**Hand-over after the visit to the technical college**

The college teaches PLC programming and electropneumatics. It needs a bench-top sorting station: students set down one workpiece, the station finds out what it is made of, carries it across and delivers it into one of three lanes. With the sister colleges we expect 150 stations a year.

**Workpieces (theirs, fixed):** cylinders 30 mm across and 20 mm high, in white plastic, black plastic and steel; the heaviest weighs 0.12 kg. Each lane must hold at least two, and the PLC must see when a lane is full.

**Motion:** workpieces travel at up to 100 mm/s. The speed is set either at the station or by the PLC's 0 to 10 V signal, and can be read on the station.

**Bench connections:** 24 V DC, at most 12 W while running; air at 3 to 6 bar through a 6 mm tube; one 25-pin D-sub to the PLC. The stop button on their bench must take power from every drive. If power fails, whatever air moves must go back to rest.

**Room:** the shelf bay is 380 mm wide, 450 mm deep and 300 mm high, and the station also runs in it, so moving parts count. One student carries it: 10 kg at most.

**Students:** fingers will get in the way, so no motion may press with more than 80 N. Anything that stands out must survive a hand leaning on it with 100 N. It works in dry classrooms, and nobody will grease it.

**Our side:** we are a small machine shop. There is no money for moulds or dies, and one fitter builds each station with hand tools.

## Design

## What the brief asks of the mechanics

Three points matter:

- Moving 0.12 kg at 100 mm/s is easy. The difficulty is staying under 80 N when something jams.
- A 100 N hand can land on the end of any overhang.
- The stopping place must suit the lanes. A 30 mm workpiece gets a 32 mm lane that flares to 34 mm at its mouth, so it may arrive 2 mm off centre.

## What moves: the workpiece, the lanes or a belt

| Option | At the brief's limits | Verdict |
|---|---|---|
| Conveyor with a pusher for each lane | 3 cylinders, 6 throttles and 3 valves to fit and set | Too much work for one fitter |
| Fixed pusher, moving lanes | Chute 0.25 kg plus nine steel pieces 1.1 kg; students reach into moving lanes | Loses |
| Carriage with one pusher, fixed lanes | About 0.5 kg moves, workpiece included; one cylinder, one valve | Chosen |

The price is that hoses and leads must follow the carriage through a cable chain.

The lanes lie at the front at a pitch of 36 mm: 32 mm of lane and 4 mm of wall. The rail crosses behind them. Valve, electronics and controls stand at the rear. The base is two 160 x 40 slot profiles, 400 mm long, so everything bolts into slots.

## Driving the carriage without crushing a finger

| Drive | Check | Verdict |
|---|---|---|
| Screw, 2 mm lead | 3,000 rpm for 100 mm/s; a 3.1 W motor at 30% efficiency leaves 0.94 W / 0.1 m/s = 9 N | Too weak |
| Rodless cylinder, bore 16 | 201 mm² x 0.6 N/mm² = 121 N; hard to stop at a middle lane | Too strong |
| Toothed belt, 60 mm a turn | 100 rpm gives 100 mm/s; 0.3 N m / 9.55 mm = 31 N | Chosen |

The 24 V gearmotor gives 0.3 N m at 100 rpm. Dry liners, the chain and acceleration should need less than 10 N. The belt pulls 26.5 mm beside the rail's middle, well within the carriage's 60 mm length, so the plain bearings should not jam.

The bridge limits the motor to 0.53 A, about 70 N, for half a second. It then falls back to 0.25 A and 31 N. The belt's cords bear 190 N. Six ribs in its clamp hold 6 x 19 = 114 N.

With 40 N of pretension in each run, the pulley loads the motor shaft with 80 N, 17 mm in front of the motor's face. The gearhead's own bearings have to take this.

## Pushing off the deck

The pusher first closes a 14 mm gap, then moves the workpiece 36 mm, until its rear reaches the deck's front edge. That makes a 50 mm stroke. Bore 10 gives 47 N at 6 bar and 24 N at 3 bar, while sliding the workpiece takes under 1 N. Bore 16 would give 121 N.

A single-solenoid valve with spring return draws the rod back when power fails. The pusher slides between two guide bars; the deck, 0.3 mm below its flat underside, stops it from turning.

The workpiece tips over the edge onto a 30 degree chute. It slides if friction stays below tan 30° = 0.58. The chute is to be anodised to help steel slide; the model still has it in plain aluminium, and the sliding is to be tested.

## Knowing the lane and the material

A steel strip behind the rail has one notch for each lane, read by a two-beam fork on the carriage. A lane is "left beam clear, right beam dark"; past the strip's right end both are clear, so that place cannot pass for a lane. The 2.5 mm notch leaves a 0.8 mm beam fully clear within ±0.85 mm, inside the lane's ±2 mm. The interface board passes the eject command only at a notch.

Inductive and optical heads, 4 mm across, look up through the deck, 0.3 and 2 mm below the workpiece. They travel along, so the material can be read anywhere.

Each lane holds three pieces. One light barrier crosses all three lanes where the third piece rests.

## Pieces a small shop can make

At 150 a year without tooling, profile is sawn and plate is cut or milled.

| Pieces | Material | Process, and what it asks |
|---|---|---|
| Base planks, supports, beam, posts | 6063-T6 | Sawn profile; any holes drilled straight through |
| End brackets, post bracket | 6063-T6 | Sawn angle, drilled; the idler's slot is milled |
| Chute, chute bar, cylinder mount, switch plates, belt driver and clamp | 6061-T6 | Milled; few set-ups |
| Deck, chain arm | 6061-T6 | Laser-cut; holes then drilled, reamed, tapped or countersunk |
| Pusher, switch cam | Acetal | Milled; slides dry |
| Idler; its axle | 6061-T6; stainless 303 | Turned |
| Index strip, barrier and sensor brackets, base lugs | Stainless 304 | Laser-cut; at most one bend |
| Board cover, box bracket | 5052-H32 | Laser-cut and bent |
| Shelf, valve plate, faceplate, guide bars | Phenolic laminate | Routed or milled; metal inserts for threads |
| Controller box | PA12 | Powder-printed; bosses without a mould |
| Plank straps | Galvanised DX51D | Laser-cut |
| Shelf post; board spacers | 6061-T6; acetal | Turned |
| Circuit boards | FR4 | Etched and populated |

Bought: rail and carriage, gearmotor, pulley, belt, bearings, cylinder, valve terminal, fittings, sensors, switches, chain, meter, controls, caps and fasteners.

## Hoses and leads to a moving carriage

Two 4 mm hoses, three sensor leads and the optical fibre run through a nine-link chain with a bend radius of about 23 mm. Ties at both ends take the pull off the leads; the hoses are tied at the fixed end only. At the right end of travel the bend reaches about 21 mm beyond the base.

On each board, sockets of one size share one pin-out, so a swapped plug shorts nothing.

## Building and servicing

1. Planks, slot nuts, straps, feet, lugs and supports.
2. Shelf, index strip, motor and idler.
3. Belt, with driver and clamp screwed round it while it lies open; then beam and limit switches.
4. Rail, carriage, deck and ejector, built on the bench and set down as one unit.
5. Posts, chute bar and chute.
6. Valve, boards and controller, with their hoses and leads, which are tied last.

The idler's axle slides in a slot for belt tension. The faceplate swings open with its leads plugged in.

## Check against the brief

| Target | Verdict |
|---|---|
| 380 x 450 x 300 mm | Met by the station itself: about 361 x 408 x 254, with the chain's bend and the left lug. In the bay, 54 mm is left beside the D-sub's flange, so the PLC's plug needs a hood with a side exit; the air tube has 48 mm behind its inlet to turn |
| 10 kg | 8.6 kg estimated; to be weighed |
| 0.12 kg at 100 mm/s | To be tested: 31 N against an estimated 10 N |
| Two pieces a lane, full lane seen | Capacity met: three. Full lane missed, except for the first one: a single beam serves all lanes, so the PLC must remember which it filled, and a second full lane stays unseen until the first is emptied. Before release, each lane must get its own sensor at the third piece; that takes two more PLC inputs and about 1 W. Still to be worked out: a sensor that sees white, black and steel at rest, its seat at the chute, and the sockets: 94 mm of them stand along the 110 mm interface board, which leaves no room for another 20 mm |
| Three materials told apart | To be tested: steel by the inductive head, white from black by the strength of the optical echo |
| Speed set and read | To be tested once the controller has its firmware, which is not part of this design: knob or PLC signal, chosen by a toggle; the panel meter shows it in volts |
| 12 W running | Not shown yet: motor 6, valve 1, sensors and meter under 3 W, the two extra lane sensors 1 make 11 W, but lamps, PLC inputs and the controller board must still be added and the whole measured. A stall adds up to 7 W to this, for half a second; so may a start, unless the firmware ramps it |
| 3 to 6 bar, 6 mm tube, D-sub | Met: 24 N at 3 bar against under 1 N to slide the workpiece; 6 mm push-in inlet; 25-pin plug |
| Stop button, power failure | Met: stop cuts motor and valve. The pusher then draws back, with up to 40 N |
| 80 N on fingers | Ejector 47 N; traverse about 70 N by current limit, to be tested with impact |
| 100 N hand | Met against tipping and sliding once both lugs are screwed down, by the sum below; the college must first allow the holes. Not met while the station stands loose: it tips or slides first. Strength to be tested, see below |
| No greasing | Met by the guide's dry liners. The idler's two bearings must be ordered shielded and greased for life (695-2Z); the model says only 695 |
| No moulds or dies | Met: no process in the table of pieces needs one |
| One fitter, hand tools | To be tried on the first station: a vice must press in bearings, pins and broaching nuts, and a soldering iron set the box's inserts |

The worst hand load on the carriage is at the cylinder's rear end. It bends the deck to about 136 MPa at its screw holes (12.2 N m / 90 mm³), half of yield. It also puts 100 N x 154 mm = 15 N m on the plain-bearing guide, which needs a test.

A push on top of the controller bends its brackets to less than 100 MPa, but the loose station tips or slides at about 60 N, and sideways it tips at 47 N. So a bent steel lug on each side of the base takes a 5 mm screw into the bench or shelf. A sideways push of 100 N, 250 mm up, makes 25 N m. The weight holds 84 N x 140 mm = 12 N m of it, and one lug, 310 mm from the far feet, holds the rest with 42 N. Should that lug also take the whole 100 N, its leg bends to about 150 MPa (3.1 N m / 21 mm³), under the steel's yield of 205.

The lugs reach 20 mm out, no further than the chain's bend, and in the bay a long key turns their screws from above. Whether bench and shelf may be drilled, and which screws hold in them, the college has to say.

The model still has the single light barrier instead of a sensor for each lane.

Also to be tested: stopping within a notch from full speed, the 80 N on the gearhead's bearings, and the 4 mm between the right limit switch and its hard stop.

design.py (build123d, millimetres) builds the pieces and their assembly, and ends with product, the parts list, where each made piece names the folder of its shop programs. Its other words: bodies: what moves as one, the first standing still; joins: how the copies of a body hold; joints: a tree, each at 0 in the pose drawn; after: joints that move first; holds_by: the pair that keeps a setting, or hand, or load; lifts_off: kept on by its weight, or free to be pulled out; stops: copies that meet at the end of a range; loops: pins that close a linkage; couples: gears, screws, belts and cables; followers: pushed along until they touch; cables: drawn only; order: each copy with the way it comes from, and how far; show: about six seconds of the product at work; comes_out: pulls right out; limp: a chain's hinge; pushed: stays until it is moved on; in_place: wound, tied or threaded where it sits; yearly: how many are made in a year; spec: the ratings, loads, sizes and flows of such a product; turn: leaves its place by turning; drives: what moves each axis; tools: tool points with their payload; tolerances: datums, sizes and fits that matter, by piece. Part 1 of 4:

FILE: design.py
"""Electropneumatic sorting station: a belt-driven carriage takes a workpiece along a rail, and an air cylinder pushes it into one of three lanes."""

import math

from build123d import *


UP, DOWN, LEFT, RIGHT, FRONT, REAR = (0, 0, 1), (0, 0, -1), (-1, 0, 0), (1, 0, 0), (0, -1, 0), (0, 1, 0)
SIDES = (-1, 1)
STANDING = (Align.CENTER, Align.CENTER, Align.MIN)

# Fasteners
CLEARANCE = {3: 3.4, 4: 4.5, 5: 5.5}
PITCH = {3: 0.5, 4: 0.7, 5: 0.8, 6: 1}
SINK = {3: 6.8, 4: 9.0}  # countersinks for ISO 10642
WASHERS = {3: (3.2, 7, 0.5), 4: (4.3, 9, 0.8)}  # ISO 7089
WASHER_T = {d: sizes[2] for d, sizes in WASHERS.items()}
PIN_D, PIN_L, PIN_TIGHT, PIN_SLIP, PIN_DRILL, PIN_POSITION = 3, 6, 2.98, 3.03, 2.8, 0.05  # ISO 2338 in reamed holes
THIN_SHEET, MID_SHEET, THICK_SHEET, HEAVY_SHEET = 1.52, 2.28, 3.42, 4.76
LAMINATE, BROACH_HOLE, BROACH_POCKET = 4, 4.2, (6, 2)  # its M3 threads are broaching nuts, set from below

# Profiles: half a T-slot as (across, depth, radius)
SLOT_8 = [(4, 0, 0.8), (4, 4.5), (10, 4.5, 0.8), (10, 8.2), (5.9, 12.3)]
SLOT_6 = [(3.1, 0, 0.5), (3.1, 1.5), (6, 1.5, 0.5), (6, 3), (3.5, 5.5)]
SLOT_6_DEEP = [*SLOT_6[:-1], (2.9, 6.1)]
SLOT_BEAM = [(4.2, 0, 0.5), (4.2, 1.8), (7, 1.8, 0.5), (7, 6.2, 0.5)]
CELL, CELL_R, CELL_CORE, POST_CORE, SLOT_6_DEPTH = 20, 1.5, 4.2, 6.2, SLOT_6[-1][1]
CAP_T, POST_CAP_T, PEG_GRIP = 4, 5, 0.1
SPIGOT_D, SPIGOT_L = 7.8, 2  # a spacer stands in its slot

# Base
FOOT_H, FOOT_W, FOOT_X, FOOT_IN, FOOT_FLOOR = 6, 20, 140, 10, 2.5
PLANK_W, PLANK_H, PLANK_L, PLANK_R, PLANK_CORE = 160, 40, 400, 3, 6.8
PLANK_SLOTS = (-60, -20, 20, 60)
BASE_TOP = FOOT_H + PLANK_H
STRAP_L, STRAP_W, STRAP_YS = 144, 40, (60, 340)
LUG_L, LUG_OUT, LUG_H, LUG_Y, LUG_HOLE = 60, 20, 40, 150, 11  # in the bay, the lugs reach no further than the chain's bend

# Supports, angle brackets, beam and rail
SUPPORT_X, SUPPORT_Y, SUPPORT_L, SUPPORT_HOLES = 140, 69, 150, (28, 131)
SUPPORT_TOP = BASE_TOP + CELL
ANGLE_LONG, ANGLE_SHORT, ANGLE_T = ANGLE = (63.5, 31.75, 4)
BRACKET_L, BRACKET_X, BRACKET_Y, BRACKET_SCREW_Y = 46, 137, 178.5, 162
BEAM_L, BEAM_W, BEAM_H, RAIL_Y = 320, 30, 20, 135
BEAM_Z = SUPPORT_TOP + ANGLE_T
RAIL_Z = BEAM_Z + BEAM_H
RAIL_H, RAIL_HEAD_W, RAIL_HEAD_H, RAIL_SCREW_SEAT = 15.5, 21, 6, 11
RAIL_HOLES = (SUPPORT_X - CELL / 2, SUPPORT_X + CELL / 2)
BLOCK_L, BLOCK_W, BLOCK_TOP, BLOCK_BOTTOM, BLOCK_CAP, BLOCK_HOLES = 60, 36, 27, 6, 4, (11, 12)

# Belt drive: AT3 x 600, 6 wide, on 20 teeth; its cords bear 190 N and each tooth 19 N
BELT_PITCH, BELT_L, BELT_W, BELT_BACK, BELT_Y = 3, 600, 6, 0.8, 161.5
TEETH, PULLEY_D, FLANGE_D, PULLEY_W, FLANGE_T = 20, 18.7, 23, 7, 1
LEAD = TEETH * BELT_PITCH
MOTOR_X, PULLEY_Z = -132, 84
IDLER_X = MOTOR_X + (BELT_L - LEAD) / 2
GEARBOX_D, GEARBOX_L, SHAFT_OFFSET, MOTOR_PILOT, MOTOR_HOLES, MOTOR_L = 46, 16, 6, 12, (14, 7), 58
SHAFT_D, SHAFT_FLAT, HUB_L = 6, 2.5, 7
IDLER_W = PULLEY_W + 2 * FLANGE_T
HUB_SCREW_Z = -(IDLER_W + HUB_L) / 2
IDLER_BORE, BEARING_D, BEARING_BORE, BEARING_W = 10.5, 13, 5, 4  # bearing 695
BEARING_SEAT = BEARING_D - 0.012  # N7
TENSION_SLOT, IDLER_LEAD_IN, AXLE_LEAD_IN = 6, 0.3, 0.4
AXLE_COLLAR_D, AXLE_COLLAR_L, AXLE_STEP_D, AXLE_STEP_L, AXLE_TIP, AXLE_TAP = 11, 7.5, 7, 1, 2.5, 6.4
CLIP_GROOVE_D, CLIP_GROOVE_W = 4, 0.75  # DIN 6799 size 4

# Carriage, measured from the middle of the deck's lower front edge
NEST_X, DECK_Y, DECK_W, DECK_L = -1, 101, 63, 87
DECK_Z = RAIL_Z + BLOCK_TOP
DECK_TOP = DECK_Z + THICK_SHEET
NEST_ENDS = (-85, 103)
TRAVEL = tuple(x - NEST_X for x in NEST_ENDS)
BAR_W, BAR_H, BAR_HOLES, BAR_SINK, BAR_SINK_D = 14, 10, (6, 54), 3.3, 6
CROSS_DOWEL_D, CROSS_DOWEL_L, CROSS_DOWEL_HOLE, CROSS_DOWEL_DEPTH = 5, 7, 5.1, 8  # steel threads for the screws in a bar's side
BAR_X = (DECK_W - BAR_W) / 2
NEST_W, NEST_Y = DECK_W - 2 * BAR_W, 21
NUT_WINDOW_W, NUT_WINDOW_YS = 13, (68, 74.5)
STOP_PIN_X = 9  # two pins behind the workpiece set it over the sensors
MOUNT_Y, MOUNT_T, MOUNT_H, MOUNT_W, MOUNT_HOLE_X, MOUNT_TAP = 74, 6, 16, 60, 12.5, 7
MOUNT_PIN_X, MOUNT_PIN_DEPTH = 8, 3.4
CAM_L, CAM_FLAT, CAM_T, CAM_Y, CAM_RISE, CAM_HOLE_X, CAM_TAP = 45, 32, 8, 9, 2.2, 14, 8
DRIVER_L, DRIVER_W, DRIVER_HOLES, DRIVER_TONGUE, DRIVER_STEP, DRIVER_PIN_Y, DRIVER_PIN_DEPTH = 32, 16, (12.8, 5.1), 1, (6, 13), 3, 3.2
CLAMP_T, CLAMP_TAP, CLAMP_CHANNEL, CLAMP_OPEN = 10, 11, 6.2, 20.4
CLAMP_RIBS, CLAMP_GROOVE, CLAMP_FLANK = 6, (1.2, 1.25), 30  # six ribs stand between the belt's teeth and hold 115 N
DRIVER_H = DECK_Z - PULLEY_Z - PULLEY_D / 2 - BELT_BACK - DRIVER_TONGUE
OVERRUN, FINGER_T = 4, 3.5  # from the right limit switch to the hard stop
FINGER_XS = (-DRIVER_L / 2, BRACKET_X - BRACKET_L / 2 - NEST_ENDS[1] - OVERRUN)
CLAMP_H = DECK_Z - DRIVER_H - SUPPORT_TOP - 1

# Ejector: ISO 6432 cylinder, bore 10, stroke 50, nose M12 x 1.25, rod end M4, ports M5
STROKE, BORE, ROD_D, AXIS_H = 50, 10, 4, MOUNT_H / 2
NOSE_D, NOSE_L, NOSE_HOLE, NOSE_NUT_T, CYLINDER_L, COVER_D, ROD_OUT, ROD_THREAD = 12, 12, 12.2, 5, 96, 15, 16, 12
BORE_FROM, PISTON_L, MAGNET_YS = 12, 20, (1, 5)
PORT_YS, PORT_Z = (8, 91), 6.5
THROTTLE_ARM, THROTTLE_Z, THROTTLE_TURNS = 18, 12.7, (40, -72)
PUSHER_W, PUSHER_L, PUSHER_H, PUSHER_Y, PUSHER_GAP, CRADLE_R, CRADLE_DEPTH = 33.4, 13, 12, 48, 0.3, 16, 2
PUSHER_GROOVE = (5, 2.8)
REED_Y = BORE_FROM + STROKE + sum(MAGNET_YS) / 2  # the contact lies over the magnet of the retracted piston
REED_ENDS, REED_TOP = (-17, 11), 14.7

# Chute and workpieces
CHUTE_X, SLOPE = 25, 30
CHUTE_W, CHUTE_L, CHUTE_T, CHUTE_SCREW_Y = 112, 95, 15, 62.7
LANE_PITCH, LANE_W, LANE_DEPTH, LANE_END, LANE_FLARE = 36, 32, 8, 18.5, (1, 5)
LANES = (-LANE_PITCH, 0, LANE_PITCH)
CHUTE_NOTCH_YS, CHUTE_NOTCH_DEPTH = (77, 89), 4
PART_D, PART_H, PART_CHAMFER = 30, 20, 0.8
PART_REST = LANE_END - (LANE_W - PART_D) / 2

# Front posts and their sensors
POST_XS, POST_Y, POST_L, CROSS_D, CROSS_Z = (-60, 100), 78, 108, 15, 15
ANCHOR_DRAW = 0.7  # the anchor's seat lies this far below the set screw's cone
CHUTE_BAR, CHUTE_BAR_Z, CHUTE_BAR_PITCH, CHUTE_BAR_TAP = 12.7, 90.2, 7, 12
TENON_W, TENON_L = 6.1, 5.2
CHUTE_BAR_L = POST_XS[1] - POST_XS[0] - CELL
CHUTE_BAR_X = sum(POST_XS) / 2
BARRIER_Y, BARRIER_Z, BARRIER_H, BARRIER_W, BARRIER_T, BARRIER_HOLE_X, BARRIER_PITCH = 84.5, 116, 26, 17.5, 8, 6.6, 16
BARRIER_LEGS = (10, 11.5)
LENS_D, LENS_UP, BARRIER_TOE = 5, 9.5, 3  # the beam passes over the lane walls, and is aimed at the right post
REFLECTOR_YS, REFLECTOR_ZS, REFLECTOR_T = (-4.5, 9.5), (-5, 21), 3  # within the post's width

# Material sensors, inductive and optical: they stand in the switch cam and look up at the workpiece through the deck
PROBE_XS, PROBE_GAPS, PROBE_D, PROBE_L, PROBE_WINDOW = (-3.5, 3.5), (0.3, 2), 4, 12, 4.4
PROBE_GROOVE, PROBE_SCREW, PROBE_PLATE, LEAD_CHANNEL = (4.1, 3.9), (9, 6), (29, 21), (11.5, 21)
PROBE_Y = CAM_Y + CAM_T / 2 - PROBE_GROOVE[1] + PROBE_D / 2

# The optical sensor is a fibre head; its amplifier lies on its side over a slot of the base, behind the shelf
AMPLIFIER_AT, AMPLIFIER_L, AMPLIFIER_XS, AMPLIFIER_T, AMPLIFIER_PITCH = (60, 260), 68, (-8, 28), 10, 25.4
FIBRE_X, FIBRE_PITCH, FIBRE_D, FIBRE_TURN = 14, 5, 2.2, 14

# Limit switches: V3 pattern, holes 22.2 x 10.3
SWITCH_L, SWITCH_H, SWITCH_T, SWITCH_HOLES, SWITCH_Z = 28, 16, 10.3, (11.1, 5.15), 83
PLUNGER_X, PLUNGER_OUT, PLUNGER_TRAVEL, PLUNGER_PRESS = 8, 2.4, 2.2, 1.6  # it trips within 1.2
SWITCH_XS = (NEST_ENDS[0] - CAM_FLAT / 2 + PLUNGER_X, NEST_ENDS[1] + CAM_FLAT / 2 - PLUNGER_X)
SWITCH_PLATE_L, SWITCH_PLATE_H, SWITCH_PLATE_T, SWITCH_SLOT_X, SWITCH_SLOT_L = 46, 23, 4.5, 18, 12
SWITCH_PLATE_Z = SWITCH_Z - 1
SWITCH_Y = RAIL_Y - BEAM_W / 2 - SWITCH_PLATE_T
CAM_H = DECK_Z - (SWITCH_Z + SWITCH_H / 2 + PLUNGER_OUT - PLUNGER_PRESS)

# Lane index
FORK_Y, FORK_T, FORK_PITCH, FORK_FLANGE = 70.5, 7, 19, 4
FORK_BEAMS = (-1.75, 1.75)  # a lane is where the left beam is clear and the right one dark; off the strip both are clear
STRIP_XS, STRIP_H, STRIP_FOOT, STRIP_HOLES, STRIP_HOLE_Y, NOTCH_W, NOTCH_DEPTH = (-68, 112), 43.5, 18, (-56, 22, 100), 11.5, 2.5, 11
STRIP_R, STRIP_SLOT = 3, 4
STRIP_Y = DECK_Y + FORK_Y - THIN_SHEET / 2
NOTCH_XS = [CHUTE_X + lane + (DECK_W + FORK_T) / 2 + FORK_BEAMS[0] for lane in LANES]

# Cable chain and its shelf
SHELF_L, SHELF_YS, SHELF_SCREW_Y = 316, (205.5, 224), 212.5
SHELF_TOP = SUPPORT_TOP + LAMINATE
SHELF_SINK, SHELF_POST_AT, SHELF_POST_D = 0.5, (20, 195), 12
LINKS, LINK_PITCH, LINK_H, LINK_W, LINK_PIN, LINK_BEND, CHAIN_Y = 9, 20, 15, 18, 5, 54, 206
LINK_RELIEF, LINK_BACK_GAP = 5.2, 0.5  # the links' stops, forward and back
LINK_WINDOW = (4, 10)  # between the backs of two links
CHAIN_FIXED_X, CHAIN_MOVING_X, CHAIN_END_HOLES, CHAIN_FLOOR = 56, 36, (10, 17), 2.5
TIE_W, TIE_T, TIE_XS, TONGUE_WS = 2.5, 1, (-3.5, 3.5), (8.4, 5.4)  # ties on the fixed and the moving end
CHAIN_LOW = SHELF_TOP + LINK_H / 2 + 0.2
CHAIN_HIGH = DECK_Z + LINK_H / 2
CHAIN_R = (CHAIN_HIGH - CHAIN_LOW) / 2

# Valve terminal: two stations, G1/8 supply and exhausts, outlets for 4 mm tube
PLATE_XS, PLATE_YS, PLATE_SCREWS = (66, 148), (311, 393), ((140, 320), (100, 386.5))
MANIFOLD_AT = (98, 332, BASE_TOP + LAMINATE)
MANIFOLD_W, MANIFOLD_L, MANIFOLD_H, MANIFOLD_HOLES = 38.5, 49, 28, ((3.5, 30.8), (35, 30.8))
STATIONS, OUTLET_A, OUTLET_B = (16.5, 27), (0, 20), (-7, 5.5)
SUPPLY_PORT, EXHAUST_PORTS, G_EIGHTH = (23.5, 20), ((11, 12.5), (38, 8)), 9.7
VALVE_Y, VALVE_PORT_PITCH, SPOOL_Z, SPOOL_D, SPOOL_SHIFT = 24, 6, 9, 5, 5
SEAL_T, MANIFOLD_SINK, PORT_DEPTH, INLET_TAB_T, INLET_PORT_Z, RING_OUT = 1, 1.5, 6.5, 2.5, 5.5, 2.5
BANJO_OUT, BANJO_TOP, INLET_AT, INLET_H, HOSE_D, HOSE_TOP = 6.5, 11, (77, 382), 19, 6, 159
INLET_TABS = ((10, 0), (0, -10))

# Interface board and its cover
COVER_X, COVER_W, COVER_Y, COVER_L, COVER_H, COVER_FOOT, COVER_HOLE = -143, 68, 268, 116, 41, 14, (43, 7.5)
BOARD_T, SPACER_D, SPACER_H = 1.6, 12, 8
IO_AT, IO_SIZE = (-112, 326, BASE_TOP + SPACER_H), (66, 110)
IO_HOLES = [(x, y) for x in (-28, 12) for y in (-49, 49)]
IO_ROW_X = 27
IO_SOCKETS = {name: (ways, IO_ROW_X, y, 90) for name, ways, y in (  # ways, x, y, turn; sockets of one size have one pin-out
    ("limits", 6, -43.5), ("inductive", 3, -28.5), ("optical", 4, -16), ("barrier", 3, -3.5), ("lane", 4, 9), ("reed", 3, 21.5), ("controller", 5, 35.5), ("valve", 2, 48))}
DSUB_PITCH, DSUB_HOLE_IN = 47.1, 9.12  # D-sub 25, IEC 60807
SOCKET_PITCH, SOCKET_H, PLUG_H = 2.5, 7, 9.8  # JST XH
PLUG_HALVES = (-1.5 * SOCKET_PITCH, 1.5 * SOCKET_PITCH)  # a 6-way plug takes two leads of three wires

# Motor controller, measured from the middle of the box's rim
COLUMN_X, COLUMN_Y, COLUMN_L, COLUMN_SCREW_ZS = 20, 306, 127.5, (25, 104)
COLUMN_ANGLE, COLUMN_BRACKET_HOLES = (50.8, 50.8, 6.35), (18, 40)
BOX_W, BOX_H, BOX_D, BOX_R, BOX_WALL, BOX_LEAN, BOX_KNEE_Z, BOX_KNEE_UP = 114, 75, 38, 5, 2.5, 15, 173, 1.5
BOX_BRACKET_W, BOX_BRACKET_LEGS, BOX_BRACKET_R, BOX_REAR_HOLES = 36, (40, 60), 6, [(x, -12) for x in (-10, 10)]
BOX_BOSS_H, FACE_T = 9, 2
FACE_HOLES = [(x, y) for x in (-51, 51) for y in (-32, 32)]
METER_AT, METER_CUTOUT, BEZEL, KNOB_AT, TOGGLE_AT = (10, 1.5), (68, 33), (74, 40), (-42, 12.5), (-42, -14)
KNOB_SCREW_Z, POT_FLAT = 9, 1.5
POT_HOLE, POT_LUG, TOGGLE_HOLE, TOGGLE_PIVOT, TOGGLE_THROW, KNOB_TURN = 7.2, 7.8, 6.2, 4, 14, 270
GROMMET_XS, GROMMET_Z, GROMMET_NOTCH, CABLE_D = (-10, 22), -7, 7, 3  # the notches are open to the rim, so each lead is laid in with its plug
DRIVE_SIZE, DRIVE_Z = (90, 56), BOX_BOSS_H - BOX_D
DRIVE_HOLES = [(x, y) for x in (-40.5, 40.5) for y in (-23.5, 23.5)]
DRIVE_SOCKETS = {  # ways, x, y, turn; no two are of one size
    "control": (5, GROMMET_XS[0], -20, 0), "motor": (2, GROMMET_XS[1], -20, 0), "panel": (6, -31, -3, 90), "meter": (3, 2, 23, 0)}
SLACK_R, SLACK_Z, PANEL_SLACK_XS = 5, -12, (-46, -32.2)  # the faceplate's leads lie in loops, so it swings open while they are plugged in
METER_LEAD, METER_SLACK = (-20, 8, -14), (22, 38)

# Leads and the tie mounts that hold them
SENSOR_D, TUBE_D, WIRE_D, CLIP_FLOOR, CLIP_Z = 2.5, 4, 1.5, 1.2, 112
LOOM_AT, WIRE_CLIP_AT, MOTOR_CLIP_AT = (-20, 266), (-20, 390), (-100, 244)
LOOM = {  # each lead's socket, and its place along the plug
    "left limit": ("limits", PLUG_HALVES[0]), "right limit": ("limits", PLUG_HALVES[1]), **{name: (name, 0) for name in ("inductive", "optical", "barrier", "lane", "reed")}}


def at(point, z=UP, x=None):
    """A place with its z axis along z."""
    return Location(Plane(point, x_dir=x or (REAR if abs(z[0]) == 1 else RIGHT), z_dir=z))


def spot(place, x=0, y=0, z=0):
    """A point of a placed piece, in the product's frame."""
    return tuple(round(v, 3) for v in (place * Pos(x, y, z)).position)


def way(place, direction):
    return tuple(round(b - a, 3) for a, b in zip(spot(place), spot(place, *direction)))


def block(xs, ys, zs, mode=Mode.ADD):
    with Locations((min(xs), min(ys), min(zs))):
        Box(abs(xs[1] - xs[0]), abs(ys[1] - ys[0]), abs(zs[1] - zs[0]), align=Align.MIN, mode=mode)


def rod(start, end, d, mode=Mode.ADD):
    run = Vector(end) - Vector(start)
    with Locations(Plane(start, z_dir=run)):
        Cylinder(d / 2, run.length, align=STANDING, mode=mode)


def bore(start, end, d):
    rod(start, end, d, Mode.SUBTRACT)


def blind_tap(mouth, along, d, depth):
    """A blind thread at its major diameter, with the tap drill running on below it."""
    core, inward = d - PITCH[d], Plane(mouth, z_dir=along)
    drilled = depth + 2 * PITCH[d]
    revolve(inward * turned([(0, 0), (d / 2, 0), (d / 2, depth), (core / 2, depth), (core / 2, drilled), (0, drilled + 0.3 * core)]), Axis(mouth, along), mode=Mode.SUBTRACT)


def blind_ream(mouth, along, d, depth):
    """A blind hole for a dowel pin, with the pilot drill running on below it."""
    drilled = depth + 0.5
    section = turned([(0, 0), (d / 2, 0), (d / 2, depth), (PIN_DRILL / 2, depth), (PIN_DRILL / 2, drilled), (0, drilled + 0.3 * PIN_DRILL)])
    revolve(Plane(mouth, z_dir=along) * section, Axis(mouth, along), mode=Mode.SUBTRACT)


def hexagon(place, flats, height, mode=Mode.ADD):
    with BuildSketch() as sketch:
        RegularPolygon(flats / 2, 6, major_radius=False)
    extrude(place * sketch.sketch, height, mode=mode)


def outline(corners, holes=()):
    """A face through corners (x, y) or (x, y, radius), less other outlines and circles (x, y, d)."""
    area = sum(a[0] * b[1] - a[1] * b[0] for a, b in zip(corners, corners[1:] + corners[:1]))
    with BuildSketch() as sketch:
        Polygon(*[c[:2] for c in (corners if area > 0 else corners[::-1])], align=None)
        for radius in {c[2] for c in corners if len(c) > 2}:
            fillet([v for v in sketch.vertices() if any(c[2:] == (radius,) and math.dist(c[:2], (v.X, v.Y)) < 1e-6 for c in corners)], radius)
        for hole in holes:
            if isinstance(hole, list):
                add(outline(hole), mode=Mode.SUBTRACT)
            else:
                with Locations(hole[:2]):
                    Circle(hole[2] / 2, mode=Mode.SUBTRACT)
    return sketch.sketch


def turned(corners):
    """Half a section (r, z), ready to revolve about z."""
    return Plane.XZ * outline(corners)


def rectangle(xs, ys, radius=0):
    return [(x, y, radius) if radius else (x, y) for x, y in ((xs[0], ys[0]), (xs[1], ys[0]), (xs[1], ys[1]), (xs[0], ys[1]))]


def span(length, middle=0):
    return middle - length / 2, middle + length / 2


def mirrored(half):
    """A whole outline from its right half."""
    return half + [(-c[0], *c[1:]) for c in reversed(half)]


def notch(width, top):
    """A U about the origin, open toward +y."""
    with BuildSketch() as sketch:
        Circle(width / 2)
        Rectangle(width, top, align=(Align.CENTER, Align.MIN))
    return sketch.sketch


def grid(x, y):
    return [(i * x, j * y) for i in SIDES for j in SIDES]


def slotted(width, height, radius, slot, bottom=(), top=(), sides=True):
    """The outline of a T-slot profile."""
    corners = []
    for (dx, dy), length, depth, places in (((1, 0), width, height, bottom), ((0, 1), height, width, (0,) * sides), ((-1, 0), width, height, top), ((0, -1), height, width, (0,) * sides)):
        face = [(u + place, *rest) for place in places for u, *rest in mirrored(slot[::-1])[len(slot):] + slot[::-1]]
        corners += [(u * dx + (depth / 2 - v) * dy, u * dy - (depth / 2 - v) * dx, *r) for u, v, *r in [(-length / 2, 0, radius), *face]]
    return corners


def void(x, quarter):
    """A chamber between two cells, from its upper right quarter."""
    return [(x + c[0], *c[1:]) for c in mirrored([(c[0], -c[1], *c[2:]) for c in quarter[::-1]] + quarter)]


# Sections: outline, and chambers and core holes
PLANK_SECTION = (slotted(PLANK_W, PLANK_H, PLANK_R, SLOT_8, PLANK_SLOTS, PLANK_SLOTS),
                 [*[(x, 0, PLANK_CORE) for x in PLANK_SLOTS], *[void(x, [(12.3, 5.9), (7.6, 10.6), (7.6, 17.6, 0.8)]) for x in (-40, 0, 40)],
                  *[rectangle(span(5.2, x), span(5.2, y), 1) for x, y in grid(PLANK_W / 2 - 5, PLANK_H / 2 - 5)]])
DOUBLE_SECTION = (slotted(2 * CELL, CELL, CELL_R, SLOT_6_DEEP, span(CELL), span(CELL)), [*[(x, 0, CELL_CORE) for x in span(CELL)], void(0, [(5.5, 3.5), (2.4, 6.6), (2.4, 8.2, 0.5)])])
POST_SECTION = (slotted(CELL, CELL, CELL_R, SLOT_6, top=(0,)), [(0, 0, POST_CORE), mirrored([(u, v - CELL / 2, *r) for u, v, *r in SLOT_6[2:]])])
BEAM_SECTION = (slotted(BEAM_W, BEAM_H, 1, SLOT_BEAM), [void(0, [(5.5, 1, 0.4), (7, 2), (7, 8, 0.8), (5.4, 8), (5, 6, 0.4), (3.8, 6, 0.4), (3.4, 8)])])


# ---------------------------------------------------------------- frame

def make_base_plank():
    with BuildPart() as plank:
        extrude(outline(*PLANK_SECTION), PLANK_L)
    return plank.part


def make_plank_strap():
    with BuildPart() as strap:
        extrude(outline(rectangle(span(STRAP_L), span(STRAP_W), 3), [(x, 0, CLEARANCE[5]) for x in PLANK_SLOTS]), THIN_SHEET)
    return strap.part


def make_base_lug():
    """Its leg is screwed to the base's side; a screw through its foot holds the station to the bench or shelf."""
    with BuildPart() as lug:
        extrude(Plane.YZ * bent([(0, LUG_H), (0, 0), (LUG_OUT, 0)], THIN_SHEET, THIN_SHEET), LUG_L / 2, both=True)
        fillet(lug.edges().filter_by(Axis.Y).group_by(Axis.Z)[-1], 3)
        fillet(lug.edges().filter_by(Axis.Z).group_by(Axis.Y)[-1], 3)
        bore((0, 0, FOOT_H + PLANK_H / 2), (0, THIN_SHEET, FOOT_H + PLANK_H / 2), CLEARANCE[5])
        bore((0, LUG_HOLE, 0), (0, LUG_HOLE, THIN_SHEET), CLEARANCE[5])
    return lug.part


def make_support():
    with BuildPart() as support:
        extrude(outline(*DOUBLE_SECTION), SUPPORT_L)
        for z in SUPPORT_HOLES:
            bore((0, -CELL, z), (0, CELL, z), CLEARANCE[5])
    return support.part


def make_beam():
    with BuildPart() as beam:
        extrude(outline(*BEAM_SECTION), BEAM_L / 2, both=True)
        for z in [side * x for side in SIDES for x in RAIL_HOLES]:
            bore((0, -BEAM_H, z), (0, BEAM_H, z), CLEARANCE[4])
    return beam.part


def angle_stock(length, foot, leg, wall):
    """Angle along x, its foot along y and its leg along z."""
    section = outline([(0, 0), (foot, 0), (foot, wall), (wall, wall), (wall, leg), (0, leg)])
    extrude(Plane.YZ * section, length / 2, both=True)


def bracket_foot_holes(side):
    """The foot of an end bracket takes two rail screws and one of its own."""
    return [(side * (BRACKET_X - x), BRACKET_Y - y) for x, y in (*[(x, RAIL_Y) for x in RAIL_HOLES], (RAIL_HOLES[1], BRACKET_SCREW_Y))]


MOTOR_SEAT = (-BRACKET_X - MOTOR_X, PULLEY_Z - SUPPORT_TOP)
MOTOR_SCREWS = [(MOTOR_SEAT[0] + side * MOTOR_HOLES[0], MOTOR_SEAT[1] + MOTOR_HOLES[1]) for side in SIDES]
IDLER_SEAT = (BRACKET_X - IDLER_X, PULLEY_Z - SUPPORT_TOP)


def make_motor_bracket():
    with BuildPart() as bracket:
        angle_stock(BRACKET_L, *ANGLE)
        for x, y in bracket_foot_holes(-1):
            bore((x, y, 0), (x, y, ANGLE_T), CLEARANCE[4])
        for (x, z), d in [(MOTOR_SEAT, MOTOR_PILOT), *[(hole, CLEARANCE[3]) for hole in MOTOR_SCREWS]]:
            bore((x, 0, z), (x, ANGLE_T, z), d)
    return bracket.part


def make_idler_bracket():
    with BuildPart() as bracket:
        angle_stock(BRACKET_L, *ANGLE)
        for x, y in bracket_foot_holes(1):
            bore((x, y, 0), (x, y, ANGLE_T), CLEARANCE[4])
        with BuildSketch(Plane.XZ):
            with Locations(IDLER_SEAT):
                SlotCenterToCenter(TENSION_SLOT, CLEARANCE[4])
        extrude(amount=-ANGLE_T, mode=Mode.SUBTRACT)
    return bracket.part


def make_front_post():
    with BuildPart() as post:
        extrude(outline(*POST_SECTION), POST_L)
        bore((0, -CELL, CROSS_Z), (0, CELL, CROSS_Z), CROSS_D)
        for z in span(CHUTE_BAR_PITCH, CHUTE_BAR_Z - BASE_TOP):
            bore((-CELL, 0, z), (CELL, 0, z), CLEARANCE[3])
    return post.part


def make_controller_post():
    with BuildPart() as post:
        extrude(outline(*DOUBLE_SECTION), COLUMN_L + CELL)
        split(bisect_by=Plane(Pos(0, 0, COLUMN_L) * Rot(-BOX_LEAN, 0, 0)), keep=Keep.BOTTOM)
    return post.part


def make_post_bracket():
    wall = COLUMN_ANGLE[2]
    with BuildPart() as bracket:
        angle_stock(2 * CELL, *COLUMN_ANGLE)
        for y in COLUMN_BRACKET_HOLES:
            bore((0, y, 0), (0, y, wall), CLEARANCE[5])
        for x in span(CELL):
            bore((x, 0, COLUMN_SCREW_ZS[0]), (x, wall, COLUMN_SCREW_ZS[0]), CLEARANCE[4])
    return bracket.part


# ---------------------------------------------------------------- chute

CHUTE_BAR_ENDS = [(v * math.sin(math.radians(SLOPE)), v * math.cos(math.radians(SLOPE))) for v in span(CHUTE_BAR_PITCH)]
CHUTE_BAR_HOLES = [CHUTE_X - CHUTE_BAR_X + side * LANE_PITCH for side in SIDES]


CHUTE_BAR_STOCK = CHUTE_BAR_L + 2 * TENON_L


def make_chute_bar():
    with BuildPart() as bar:
        Box(CHUTE_BAR_STOCK, CHUTE_BAR, CHUTE_BAR)
        with Locations(Rot(-SLOPE, 0, 0)):
            with Locations(*grid((CHUTE_BAR_L + TENON_L) / 2, (TENON_W + CHUTE_BAR) / 2)):
                Box(TENON_L, CHUTE_BAR, 2 * CHUTE_BAR, mode=Mode.SUBTRACT)
        with Locations(*[(x, 0) for x in CHUTE_BAR_HOLES]):
            Hole(2)
        for side in SIDES:
            for y, z in CHUTE_BAR_ENDS:
                blind_tap((side * CHUTE_BAR_STOCK / 2, y, z), (-side, 0, 0), 3, CHUTE_BAR_TAP)
    return bar.part


def make_chute():
    flare, flare_l = LANE_FLARE
    with BuildPart() as chute:
        block(span(CHUTE_W), (0, CHUTE_L), (-CHUTE_T, 0))
        with BuildSketch():
            with Locations(*[(x, LANE_END) for x in LANES]):
                Circle(LANE_W / 2)
                Polygon(*mirrored([(LANE_W / 2, 0), (LANE_W / 2, CHUTE_L - LANE_END - flare_l), (LANE_W / 2 + flare, CHUTE_L - LANE_END)]), align=None)
        extrude(amount=-LANE_DEPTH, mode=Mode.SUBTRACT)
        block((-CHUTE_W / 2, LANES[0]), CHUTE_NOTCH_YS, (-CHUTE_NOTCH_DEPTH, 0), Mode.SUBTRACT)
        with Locations(*[(side * LANE_PITCH, CHUTE_SCREW_Y, -LANE_DEPTH) for side in SIDES]):
            CounterSinkHole(CLEARANCE[4] / 2, SINK[4] / 2, counter_sink_angle=90)
    return chute.part


def make_workpiece():
    with BuildPart() as part:
        Cylinder(PART_D / 2, PART_H, align=STANDING)
        chamfer(part.edges().filter_by(GeomType.CIRCLE), PART_CHAMFER)
    return part.part


# ---------------------------------------------------------------- carriage

DECK_BLOCK_HOLES = [(x, RAIL_Y - DECK_Y + y) for x, y in grid(*BLOCK_HOLES)]
DECK_DRIVER_HOLES = [(side * DRIVER_HOLES[0], BELT_Y - DECK_Y + DRIVER_HOLES[1]) for side in SIDES]
DECK_CAM_HOLES = [(side * CAM_HOLE_X, CAM_Y) for side in SIDES]
DECK_BAR_HOLES = [(side * BAR_X, y) for side in SIDES for y in BAR_HOLES]
DECK_MOUNT_HOLES = [(side * MOUNT_HOLE_X, MOUNT_Y + MOUNT_T / 2) for side in SIDES]
DECK_STOP_PINS = [(side * STOP_PIN_X, NEST_Y + math.sqrt(((PART_D + PIN_D) / 2) ** 2 - STOP_PIN_X ** 2)) for side in SIDES]
DECK_MOUNT_PINS = [(side * MOUNT_PIN_X, MOUNT_Y + MOUNT_T / 2) for side in SIDES]
DECK_PLAIN_HOLES = [*[(*p, CLEARANCE[3]) for p in DECK_MOUNT_HOLES], *[(x, PROBE_Y, PROBE_WINDOW) for x in PROBE_XS], (0, BELT_Y - DECK_Y + DRIVER_PIN_Y, PIN_D + 0.2)]
DECK_OUTLINE = mirrored([(DECK_W / 2, 0, 0.5), (DECK_W / 2, DECK_L, 1.5)])
NUT_WINDOW = rectangle(span(NUT_WINDOW_W), NUT_WINDOW_YS, 1.7)


def make_deck():
    with BuildPart() as deck:
        extrude(outline(DECK_OUTLINE, [NUT_WINDOW, *[(*p, 3) for p in DECK_BAR_HOLES], *[(*p, PIN_TIGHT) for p in DECK_STOP_PINS + DECK_MOUNT_PINS], *DECK_PLAIN_HOLES]), THICK_SHEET)
        for size, holes in ((4, DECK_BLOCK_HOLES), (3, DECK_DRIVER_HOLES + DECK_CAM_HOLES)):
            with Locations(*[(*p, THICK_SHEET) for p in holes]):
                CounterSinkHole(CLEARANCE[size] / 2, SINK[size] / 2, counter_sink_angle=90)
    return deck.part


def make_guide_bar():
    with BuildPart() as bar:
        block(span(BAR_W), (0, DECK_L), (0, BAR_H))
        with Locations(*[(0, y, BAR_H) for y in BAR_HOLES]):
            CounterBoreHole(CLEARANCE[3] / 2, BAR_SINK_D / 2, BAR_SINK)
        for y in span(FORK_PITCH, FORK_Y):
            bore((0, y, 0), (0, y, CROSS_DOWEL_DEPTH), CROSS_DOWEL_HOLE)
            bore((-BAR_W / 2, y, BAR_H / 2), (BAR_W / 2, y, BAR_H / 2), CLEARANCE[3])
    return bar.part


MOUNT_OUTLINE = mirrored([(NEST_W / 2 - 1.2, 0), (NEST_W / 2 - 1.2, BAR_H + 1.5, 3.5), (MOUNT_W / 2, BAR_H + 1.5), (MOUNT_W / 2, MOUNT_H)])


def make_cylinder_mount():
    with BuildPart() as mount:
        extrude(outline(MOUNT_OUTLINE, [(0, AXIS_H, NOSE_HOLE)]), MOUNT_T)
        for side in SIDES:
            blind_tap((side * MOUNT_HOLE_X, 0, MOUNT_T / 2), REAR, 3, MOUNT_TAP)
            blind_ream((side * MOUNT_PIN_X, 0, MOUNT_T / 2), REAR, PIN_SLIP, MOUNT_PIN_DEPTH)
    return mount.part


def make_pusher():
    with BuildPart() as pusher:
        with BuildSketch():
            add(outline(rectangle(span(PUSHER_W), (0, PUSHER_L), 1)))
            with Locations((0, CRADLE_DEPTH - CRADLE_R)):
                Circle(CRADLE_R, mode=Mode.SUBTRACT)
        extrude(amount=PUSHER_H)
        bore((0, 0, AXIS_H - PUSHER_GAP), (0, PUSHER_L, AXIS_H - PUSHER_GAP), ROD_D)
        for side in SIDES:
            block(span(PUSHER_GROOVE[0], side * STOP_PIN_X), (0, PUSHER_L), (0, PUSHER_GROOVE[1]), Mode.SUBTRACT)
    return pusher.part


CAM_OUTLINE = mirrored([(CAM_FLAT / 2, -CAM_H), (CAM_L / 2, CAM_RISE - CAM_H), (CAM_L / 2, 0)])


PROBE_SCREWS = [(side * PROBE_SCREW[0], -PROBE_SCREW[1]) for side in SIDES]


def make_switch_cam():
    """The top is its rear face, with a groove for each material sensor and a channel for their leads."""
    floor, middle = CAM_T - PROBE_GROOVE[1], -sum(LEAD_CHANNEL) / 2
    with BuildPart() as cam:
        extrude(outline(CAM_OUTLINE, [(*p, 3) for p in PROBE_SCREWS]), CAM_T)
        for x in PROBE_XS:
            block(span(PROBE_GROOVE[0], x), (middle, 0), (floor, CAM_T), Mode.SUBTRACT)
        extrude(Pos(PROBE_XS[0], middle, floor) * Rot(0, 0, -90) * notch(LEAD_CHANNEL[1] - LEAD_CHANNEL[0], CAM_L), CAM_T, mode=Mode.SUBTRACT)
        for side in SIDES:
            blind_tap((side * CAM_HOLE_X, 0, CAM_T / 2), FRONT, 3, CAM_TAP)
    return cam.part


PROBE_PLATE_OUTLINE = rectangle(span(PROBE_PLATE[0]), (-PROBE_PLATE[1] - 0.5, -0.5), 1.5)


def make_sensor_bracket():
    """It presses both sensors into their grooves, and covers the leads."""
    with BuildPart() as bracket:
        extrude(outline(PROBE_PLATE_OUTLINE), MID_SHEET)
        with Locations(*[(*p, MID_SHEET) for p in PROBE_SCREWS]):
            CounterSinkHole(CLEARANCE[3] / 2, SINK[3] / 2, counter_sink_angle=90)
    return bracket.part


DRIVER_OUTLINE = rectangle(span(DRIVER_L), span(DRIVER_W), 1)


def make_belt_driver():
    """Its tongue enters the clamp and lies on the belt's back; two screws in the step hold the three together before the deck goes on."""
    with BuildPart() as driver:
        extrude(outline(DRIVER_OUTLINE, [(*p, CLEARANCE[3]) for p in grid(*DRIVER_HOLES)]), DRIVER_H)
        block(span(DRIVER_L), span(BELT_W), (-DRIVER_TONGUE, 0))
        block(span(DRIVER_L), (-DRIVER_W / 2, DRIVER_STEP[0] - DRIVER_W / 2), (DRIVER_STEP[1], DRIVER_H), Mode.SUBTRACT)
        blind_ream((0, DRIVER_PIN_Y, DRIVER_H), DOWN, PIN_TIGHT, DRIVER_PIN_DEPTH)
    return driver.part


CLAMP_RIB_XS = [(k - (CLAMP_RIBS - 1) / 2) * BELT_PITCH for k in range(CLAMP_RIBS)]
CLAMP_FLOOR = DRIVER_TONGUE + BELT_BACK + CLAMP_GROOVE[1]
RIB_FOOT = BELT_PITCH - CLAMP_GROOVE[0]


def make_belt_clamp():
    """It seats on the driver with four posts, and its ribs stand between the belt's teeth. Past either limit switch, its finger meets the foot of an end bracket."""
    rib = outline(mirrored([(RIB_FOOT / 2, 0), (RIB_FOOT / 2 - CLAMP_GROOVE[1] * math.tan(math.radians(CLAMP_FLANK)), CLAMP_GROOVE[1])]))
    with BuildPart() as clamp:
        extrude(outline(DRIVER_OUTLINE), -CLAMP_H)
        block(span(DRIVER_L), (FINGER_T - DRIVER_W / 2, DRIVER_W / 2), (-CLAMP_H, -CLAMP_T), Mode.SUBTRACT)
        block((FINGER_XS[1], DRIVER_L / 2), span(DRIVER_W), (-CLAMP_H, -CLAMP_T), Mode.SUBTRACT)
        block(span(DRIVER_L), span(CLAMP_CHANNEL), (-CLAMP_FLOOR, 0), Mode.SUBTRACT)
        block(span(CLAMP_OPEN), span(DRIVER_W), (-CLAMP_FLOOR, 0), Mode.SUBTRACT)
        for x in CLAMP_RIB_XS:
            extrude(Pos(x, 0, -CLAMP_FLOOR) * (Plane.XZ * rib), DRIVER_W / 2, both=True)
        for x, y in grid(*DRIVER_HOLES):
            blind_tap((x, y, 0), DOWN, 3, CLAMP_TAP)
    return clamp.part


ARM_CHAIN_HOLES = [(CHAIN_MOVING_X - x, CHAIN_Y - DECK_Y) for x in CHAIN_END_HOLES]
ARM_OUTLINE = [(-19, 72.5, 2), (19, 72.5, 2), (19, 88, 3), (31, 96, 2), (31, 114, 2), (12, 114, 2), (12, 97, 5), (-19, 83, 2)]


def make_chain_arm():
    with BuildPart() as arm:
        extrude(outline(ARM_OUTLINE, [*[(*p, CLEARANCE[3]) for p in DECK_MOUNT_HOLES], *[(*p, 3) for p in ARM_CHAIN_HOLES]]), THICK_SHEET)
    return arm.part


def make_idler():
    rim, flange, seat = PULLEY_D / 2, FLANGE_D / 2, BEARING_SEAT / 2
    half = [(IDLER_BORE / 2, IDLER_W / 2 - BEARING_W), (seat, IDLER_W / 2 - BEARING_W), (seat, IDLER_W / 2 - IDLER_LEAD_IN), (seat + IDLER_LEAD_IN, IDLER_W / 2), (flange, IDLER_W / 2), (flange, PULLEY_W / 2), (rim, PULLEY_W / 2)]
    with BuildPart() as idler:
        revolve(turned(half + [(r, -z) for r, z in reversed(half)]), Axis.Z)
    return idler.part


AXLE_CLIP_Z = AXLE_COLLAR_L + AXLE_STEP_L + IDLER_W + 0.1
AXLE_L = AXLE_CLIP_Z + AXLE_TIP
AXLE_JOURNAL = BEARING_BORE - 0.01


def make_idler_axle():
    journal, step = AXLE_JOURNAL / 2, AXLE_COLLAR_L + AXLE_STEP_L
    with BuildPart() as axle:
        revolve(turned([(0, 0), (AXLE_COLLAR_D / 2, 0), (AXLE_COLLAR_D / 2, AXLE_COLLAR_L), (AXLE_STEP_D / 2, AXLE_COLLAR_L), (AXLE_STEP_D / 2, step), (journal, step),
                        (journal, AXLE_L - AXLE_LEAD_IN), (journal - AXLE_LEAD_IN, AXLE_L), (0, AXLE_L)]), Axis.Z)
        revolve(turned(rectangle((CLIP_GROOVE_D / 2, BEARING_BORE), (AXLE_CLIP_Z, AXLE_CLIP_Z + CLIP_GROOVE_W))), Axis.Z, mode=Mode.SUBTRACT)
        blind_tap((0, 0, 0), UP, 4, AXLE_TAP)
    return axle.part


# ---------------------------------------------------------------- plates and sheet metal

def bent(line, thickness, radius):
    """The section of a bent sheet, from the corners of its face on the right hand."""
    heads = [math.atan2(b[1] - a[1], b[0] - a[0]) for a, b in zip(line, line[1:])]
    near, far = [], []
    for point, before, after in zip(line, heads[:1] + heads, heads + heads[-1:]):
        turn = math.remainder(after - before, math.tau)
        reach, middle = thickness / math.cos(turn / 2), before + turn / 2
        radii = [(radius + thickness,), (radius,)][::1 if turn > 0 else -1] if turn else [(), ()]
        near.append((*point, *radii[0]))
        far.append((point[0] - reach * math.sin(middle), point[1] + reach * math.cos(middle), *radii[1]))
    return outline(near + far[::-1])


SHELF_SCREWS = [(side * RAIL_HOLES[1], SHELF_SCREW_Y) for side in SIDES]
SHELF_NUTS = [*[(x, STRIP_Y + STRIP_HOLE_Y) for x in STRIP_HOLES], *[(CHAIN_FIXED_X - x, CHAIN_Y) for x in CHAIN_END_HOLES]]
SHELF_OUTLINE = [(-SHELF_L / 2, SHELF_YS[0], 1), (STRIP_XS[0], SHELF_YS[0], 5), (STRIP_XS[0], STRIP_Y, 1), (STRIP_XS[1], STRIP_Y, 1), (STRIP_XS[1], SHELF_YS[0], 5),
                 (SHELF_L / 2, SHELF_YS[0], 1), (SHELF_L / 2, SHELF_YS[1], 1), (-SHELF_L / 2, SHELF_YS[1], 1)]


def make_chain_shelf():
    with BuildPart() as shelf:
        extrude(outline(SHELF_OUTLINE, [(*SHELF_POST_AT, CLEARANCE[5]), *[(*p, BROACH_HOLE) for p in SHELF_NUTS]]), LAMINATE)
        with Locations(*[(*p, LAMINATE) for p in SHELF_SCREWS]):
            CounterSinkHole(CLEARANCE[4] / 2, SINK[4] / 2 + SHELF_SINK, counter_sink_angle=90)
    return shelf.part


def make_shelf_post():
    with BuildPart() as post:
        Cylinder(SHELF_POST_D / 2, CELL, align=STANDING)
        Cylinder(SPIGOT_D / 2, CELL + SPIGOT_L, align=STANDING)
        Hole(CLEARANCE[5] / 2)
    return post.part


def make_index_strip():
    with BuildPart() as strip:
        extrude(Plane.YZ.offset(STRIP_XS[0]) * bent([(0, STRIP_H), (0, 0), (STRIP_FOOT, 0)], THIN_SHEET, THIN_SHEET), STRIP_XS[1] - STRIP_XS[0])
        fillet(strip.edges().filter_by(Axis.Y).group_by(Axis.Z)[-1], STRIP_R)
        for x in NOTCH_XS:
            block(span(NOTCH_W, x), (0, THIN_SHEET), (STRIP_H - NOTCH_DEPTH, STRIP_H), Mode.SUBTRACT)
        with BuildSketch():
            with Locations(*[(x, STRIP_HOLE_Y) for x in STRIP_HOLES]):
                SlotCenterToCenter(STRIP_SLOT, CLEARANCE[3])
        extrude(amount=THIN_SHEET, mode=Mode.SUBTRACT)
    return strip.part


SWITCH_TAPS = [(side * SWITCH_HOLES[0], SWITCH_Z - SWITCH_PLATE_Z - side * SWITCH_HOLES[1]) for side in SIDES]
SWITCH_SLOTS = [(side * SWITCH_SLOT_X, -2) for side in SIDES]


def make_switch_plate():
    with BuildPart() as plate:
        with BuildSketch():
            add(outline(rectangle(span(SWITCH_PLATE_L), span(SWITCH_PLATE_H), 1), [(*p, 3) for p in SWITCH_TAPS]))
            with Locations(*SWITCH_SLOTS):
                SlotOverall(SWITCH_SLOT_L, CLEARANCE[3], rotation=90, mode=Mode.SUBTRACT)
        extrude(amount=SWITCH_PLATE_T / 2, both=True)
    return plate.part


BARRIER_POST_LEG = Rot(0, 0, BARRIER_TOE)


def make_barrier_bracket():
    with BuildPart() as bracket:
        extrude(bent([(BARRIER_LEGS[0], 0), (0, 0), spot(BARRIER_POST_LEG, 0, -BARRIER_LEGS[1])[:2]], THIN_SHEET, THIN_SHEET), BARRIER_H / 2, both=True)
        bore(spot(BARRIER_POST_LEG, -1, POST_Y - BARRIER_Y), spot(BARRIER_POST_LEG, THIN_SHEET + 1, POST_Y - BARRIER_Y), CLEARANCE[3])
        for z in span(BARRIER_PITCH):
            bore((BARRIER_HOLE_X, 0, z), (BARRIER_HOLE_X, -THIN_SHEET, z), CLEARANCE[3])
    return bracket.part


PLATE_NUTS = [(place[0] + x, place[1] + y) for place, holes in ((MANIFOLD_AT, MANIFOLD_HOLES), (INLET_AT, INLET_TABS)) for x, y in holes]


def make_valve_plate():
    with BuildPart() as plate:
        extrude(outline(rectangle(PLATE_XS, PLATE_YS, 1), [*[(*p, CLEARANCE[4]) for p in PLATE_SCREWS], *[(*p, BROACH_HOLE) for p in PLATE_NUTS]]), LAMINATE)
        for p in PLATE_NUTS:
            bore((*p, 0), (*p, BROACH_POCKET[1]), BROACH_POCKET[0])
    return plate.part


def make_board_cover():
    t = THIN_SHEET
    with BuildPart() as cover:
        extrude(Plane.YZ * bent([(-COVER_FOOT, 0), (t, 0), (t, COVER_H - t), (COVER_L - t, COVER_H - t), (COVER_L - t, 0), (COVER_L + COVER_FOOT, 0)], t, t), COVER_W)
        for y in (-COVER_HOLE[1], COVER_L + COVER_HOLE[1]):
            bore((COVER_HOLE[0], y, 0), (COVER_HOLE[0], y, t), CLEARANCE[4])
    return cover.part


def make_board_spacer():
    with BuildPart() as spacer:
        Cylinder(SPACER_D / 2, SPACER_H, align=STANDING)
        Cylinder(SPIGOT_D / 2, SPACER_H + SPIGOT_L, align=STANDING)
        Hole(CLEARANCE[4] / 2)
    return spacer.part


def make_interface_board():
    with BuildPart() as board:
        extrude(outline(rectangle(span(IO_SIZE[0]), span(IO_SIZE[1]), 2), [*[(*p, 4.3) for p in IO_HOLES], *[(DSUB_HOLE_IN - IO_SIZE[0] / 2, y, 3.2) for y in span(DSUB_PITCH)]]), BOARD_T)
    return board.part


# ---------------------------------------------------------------- motor controller

BOX_BRACKET_HOLES = (BOX_KNEE_Z - BASE_TOP - COLUMN_SCREW_ZS[1], BOX_REAR_HOLES[0][1] + BOX_H / 2 - BOX_KNEE_UP)


def make_box_bracket():
    low, high = BOX_BRACKET_LEGS
    sin, cos = math.sin(math.radians(BOX_LEAN)), math.cos(math.radians(BOX_LEAN))
    with BuildPart() as bracket:
        extrude(Plane.YZ * bent([(high * sin, high * cos), (0, 0), (0, -low)], HEAVY_SHEET, BOX_BRACKET_R), BOX_BRACKET_W / 2, both=True)
        for x in span(CELL):
            bore((x, 0, -BOX_BRACKET_HOLES[0]), (x, HEAVY_SHEET, -BOX_BRACKET_HOLES[0]), CLEARANCE[4])
        for x, _ in BOX_REAR_HOLES:
            mouth = Vector(x, sin * BOX_BRACKET_HOLES[1], cos * BOX_BRACKET_HOLES[1])
            bore(mouth, mouth + Vector(0, cos, -sin) * HEAVY_SHEET, CLEARANCE[4])
    return bracket.part

def make_controller_box():
    floor = BOX_WALL - BOX_D
    with BuildPart() as box:
        extrude(outline(rectangle(span(BOX_W), span(BOX_H), BOX_R)), -BOX_D)
        fillet(box.edges().group_by(Axis.Z)[0], 2)
        extrude(outline(rectangle(span(BOX_W - 2 * BOX_WALL), span(BOX_H - 2 * BOX_WALL), BOX_R - BOX_WALL)), floor, mode=Mode.SUBTRACT)
        for x, y in FACE_HOLES:  # corner pillars with inserts
            extrude(outline(rectangle(span(9.6, x), span(9.6, y), 3.5)), floor)
            bore((x, y, 0), (x, y, -8), 5)
        for x, y in DRIVE_HOLES:
            rod((x, y, floor), (x, y, DRIVE_Z), 7.5)
            bore((x, y, DRIVE_Z), (x, y, DRIVE_Z - 6), 4)
        for x, y in BOX_REAR_HOLES:
            rod((x, y, floor), (x, y, DRIVE_Z - 1.2), 10)
            bore((x, y, -BOX_D), (x, y, 6.2 - BOX_D), 5)
        for x in GROMMET_XS:
            extrude(at((x, -BOX_H / 2, GROMMET_Z), FRONT) * notch(GROMMET_NOTCH, -GROMMET_Z), -BOX_WALL, mode=Mode.SUBTRACT)
    return box.part


FACE_WINDOW = rectangle(span(METER_CUTOUT[0], METER_AT[0]), span(METER_CUTOUT[1], METER_AT[1]), 2)
FACE_BORES = [*[(*p, CLEARANCE[4]) for p in FACE_HOLES], (*KNOB_AT, POT_HOLE), (KNOB_AT[0], KNOB_AT[1] + POT_LUG, 2.5), (*TOGGLE_AT, TOGGLE_HOLE)]


def make_faceplate():
    with BuildPart() as plate:
        extrude(outline(rectangle(span(BOX_W), span(BOX_H), BOX_R), [FACE_WINDOW, *FACE_BORES]), FACE_T)
    return plate.part


def make_controller_board():
    with BuildPart() as board:
        extrude(outline(rectangle(span(DRIVE_SIZE[0]), span(DRIVE_SIZE[1]), 2), [(*p, 3.2) for p in DRIVE_HOLES]), BOARD_T)
    return board.part


# ---------------------------------------------------------------- bought: fasteners

def shank(d, length):
    return [(d / 2, 0.12 * d - length), (0.38 * d, -length), (0, -length)]


def make_cap_screw(d, length):
    head, key = {3: (2.75, 2.5), 4: (3.5, 3)}[d]
    with BuildPart() as screw:
        revolve(turned([(0, d), (0.9 * head, d), (head, 0.9 * d), (head, 0), (d / 2, 0), *shank(d, length)]), Axis.Z)
        hexagon(Pos(0, 0, d), key, -0.55 * d, Mode.SUBTRACT)
    return screw.part


def domed_head(d, length, radius, rim, crown, height):
    with BuildSketch(Plane.XZ) as section:
        with BuildLine():
            Polyline((radius, rim), (radius, 0), (d / 2, 0), *shank(d, length), (0, height), (crown, height))
            RadiusArc((crown, height), (radius, rim), radius)
        make_face()
    revolve(section.sketch, Axis.Z)


def make_button_screw(d, length):
    with BuildPart() as screw:
        domed_head(d, length, 0.95 * d, 0.08 * d, 0.39 * d, 0.55 * d)
        hexagon(Pos(0, 0, 0.55 * d), d / 2 + 0.5, -0.36 * d, Mode.SUBTRACT)
    return screw.part


def make_pan_screw(d, length):
    with BuildPart() as screw:
        domed_head(d, length, d, 0.35 * d, 0.6 * d, 0.775 * d)
        for xs, ys in ((span(d), span(1)), (span(1), span(d))):
            block(xs, ys, (0.32 * d, d), Mode.SUBTRACT)
    return screw.part


def make_countersunk_screw(d, length):
    with BuildPart() as screw:
        revolve(turned([(0, 0), (1.12 * d, 0), (d / 2, -0.62 * d), *shank(d, length)]), Axis.Z)
        hexagon(Pos(), d / 2 + 0.5, -0.44 * d, Mode.SUBTRACT)
    return screw.part


def make_set_screw(d, length, cone=0):
    tip = [(d / 2, cone - length), (d / 2 - cone, -length), (0, -length)] if cone else shank(d, length)
    with BuildPart() as screw:
        revolve(turned([(0, 0), (d / 2, 0), *tip]), Axis.Z)
        hexagon(Pos(), d / 2, -0.39 * length, Mode.SUBTRACT)
    return screw.part


def make_nut(d, flats, height):
    with BuildPart() as nut:
        hexagon(Pos(), flats, height)
        edge = 0.06 * flats
        revolve(turned([(d / 2, 0), (flats / 2, 0), (flats * 0.6, edge), (flats * 0.6, height - edge), (flats / 2, height), (d / 2, height)]), Axis.Z, mode=Mode.INTERSECT)
    return nut.part


def make_ring(inner, outer, height):
    with BuildPart() as ring:
        Cylinder(outer / 2, height, align=STANDING)
        Hole(inner / 2)
    return ring.part


def make_insert(d, length):
    with BuildPart() as insert:
        rod((0, 0, 0), (0, 0, -length), d + 1)
        Hole(d / 2)
    return insert.part


def make_dowel_pin():
    with BuildPart() as pin:
        Cylinder(PIN_D / 2, PIN_L, align=STANDING)
        chamfer(pin.edges().filter_by(GeomType.CIRCLE), 0.3)
    return pin.part


def make_cross_dowel():
    """Its thread lies along x, through the origin; the slot turns it into line."""
    top = CROSS_DOWEL_DEPTH - BAR_H / 2
    with BuildPart() as dowel:
        rod((0, 0, top), (0, 0, top - CROSS_DOWEL_L), CROSS_DOWEL_D)
        bore((-CROSS_DOWEL_D, 0, 0), (CROSS_DOWEL_D, 0, 0), 3)
        block(span(CROSS_DOWEL_D), span(0.8), span(1.6, top - CROSS_DOWEL_L), Mode.SUBTRACT)
    return dowel.part


def make_broaching_nut():
    """Its shoulder is z = 0."""
    with BuildPart() as nut:
        rod((0, 0, 0), (0, 0, -1.5), 5.6)
        rod((0, 0, 0), (0, 0, 1.5), BROACH_HOLE + 0.04)  # a knurl of 4.7, which cuts its own splines
        Hole(1.5)
    return nut.part


def make_e_clip():
    with BuildPart() as clip:
        Cylinder(4.5, 0.7, align=STANDING)
        Hole(CLIP_GROOVE_D / 2)
        block((0, 5), span(3.3), (0, 0.7), Mode.SUBTRACT)
    return clip.part


NUT_8 = [(3.8, -2.5), (3.8, -4.5), (6.8, -4.5), (6.8, -7), (4, -10)]
NUT_6 = [(2.9, -0.4), (2.9, -1.5), (4.8, -1.5), (4.8, -3.2), (3.2, -4.8)]
NUT_BEAM = [(4, -0.8), (4, -1.8), (6.5, -1.8), (6.5, -5.4)]


def make_slot_nut(form, slot, d, length):
    """z = 0 is the profile's face; the slot runs along y. A sprung ball bears on the slot's floor and keeps the nut where it is put."""
    radius = (length - d) / 4 - 0.2
    with BuildPart() as nut:
        extrude(Plane.XZ * outline(mirrored(form)), length / 2, both=True)
        Hole(d / 2)
        with Locations((0, (length + d) / 4, radius - slot[-1][1])):
            Sphere(radius)
    return nut.part


def make_anchor():
    """T-head of the post connector; the cone of the set screw bears on the upper side of its seat, and draws it up."""
    seat = (0, 0, CROSS_Z - ANCHOR_DRAW)
    with BuildPart() as anchor:
        block(span(13), span(10), (-8.5, -4.5))
        rod((0, 0, -4.5), (0, 0, CROSS_Z + 6), 6)
        revolve(at(seat, FRONT) * turned([(0, 1), (0.8, 1), (3, 3.2), (0, 3.2)]), Axis(seat, FRONT), mode=Mode.SUBTRACT)
    return anchor.part
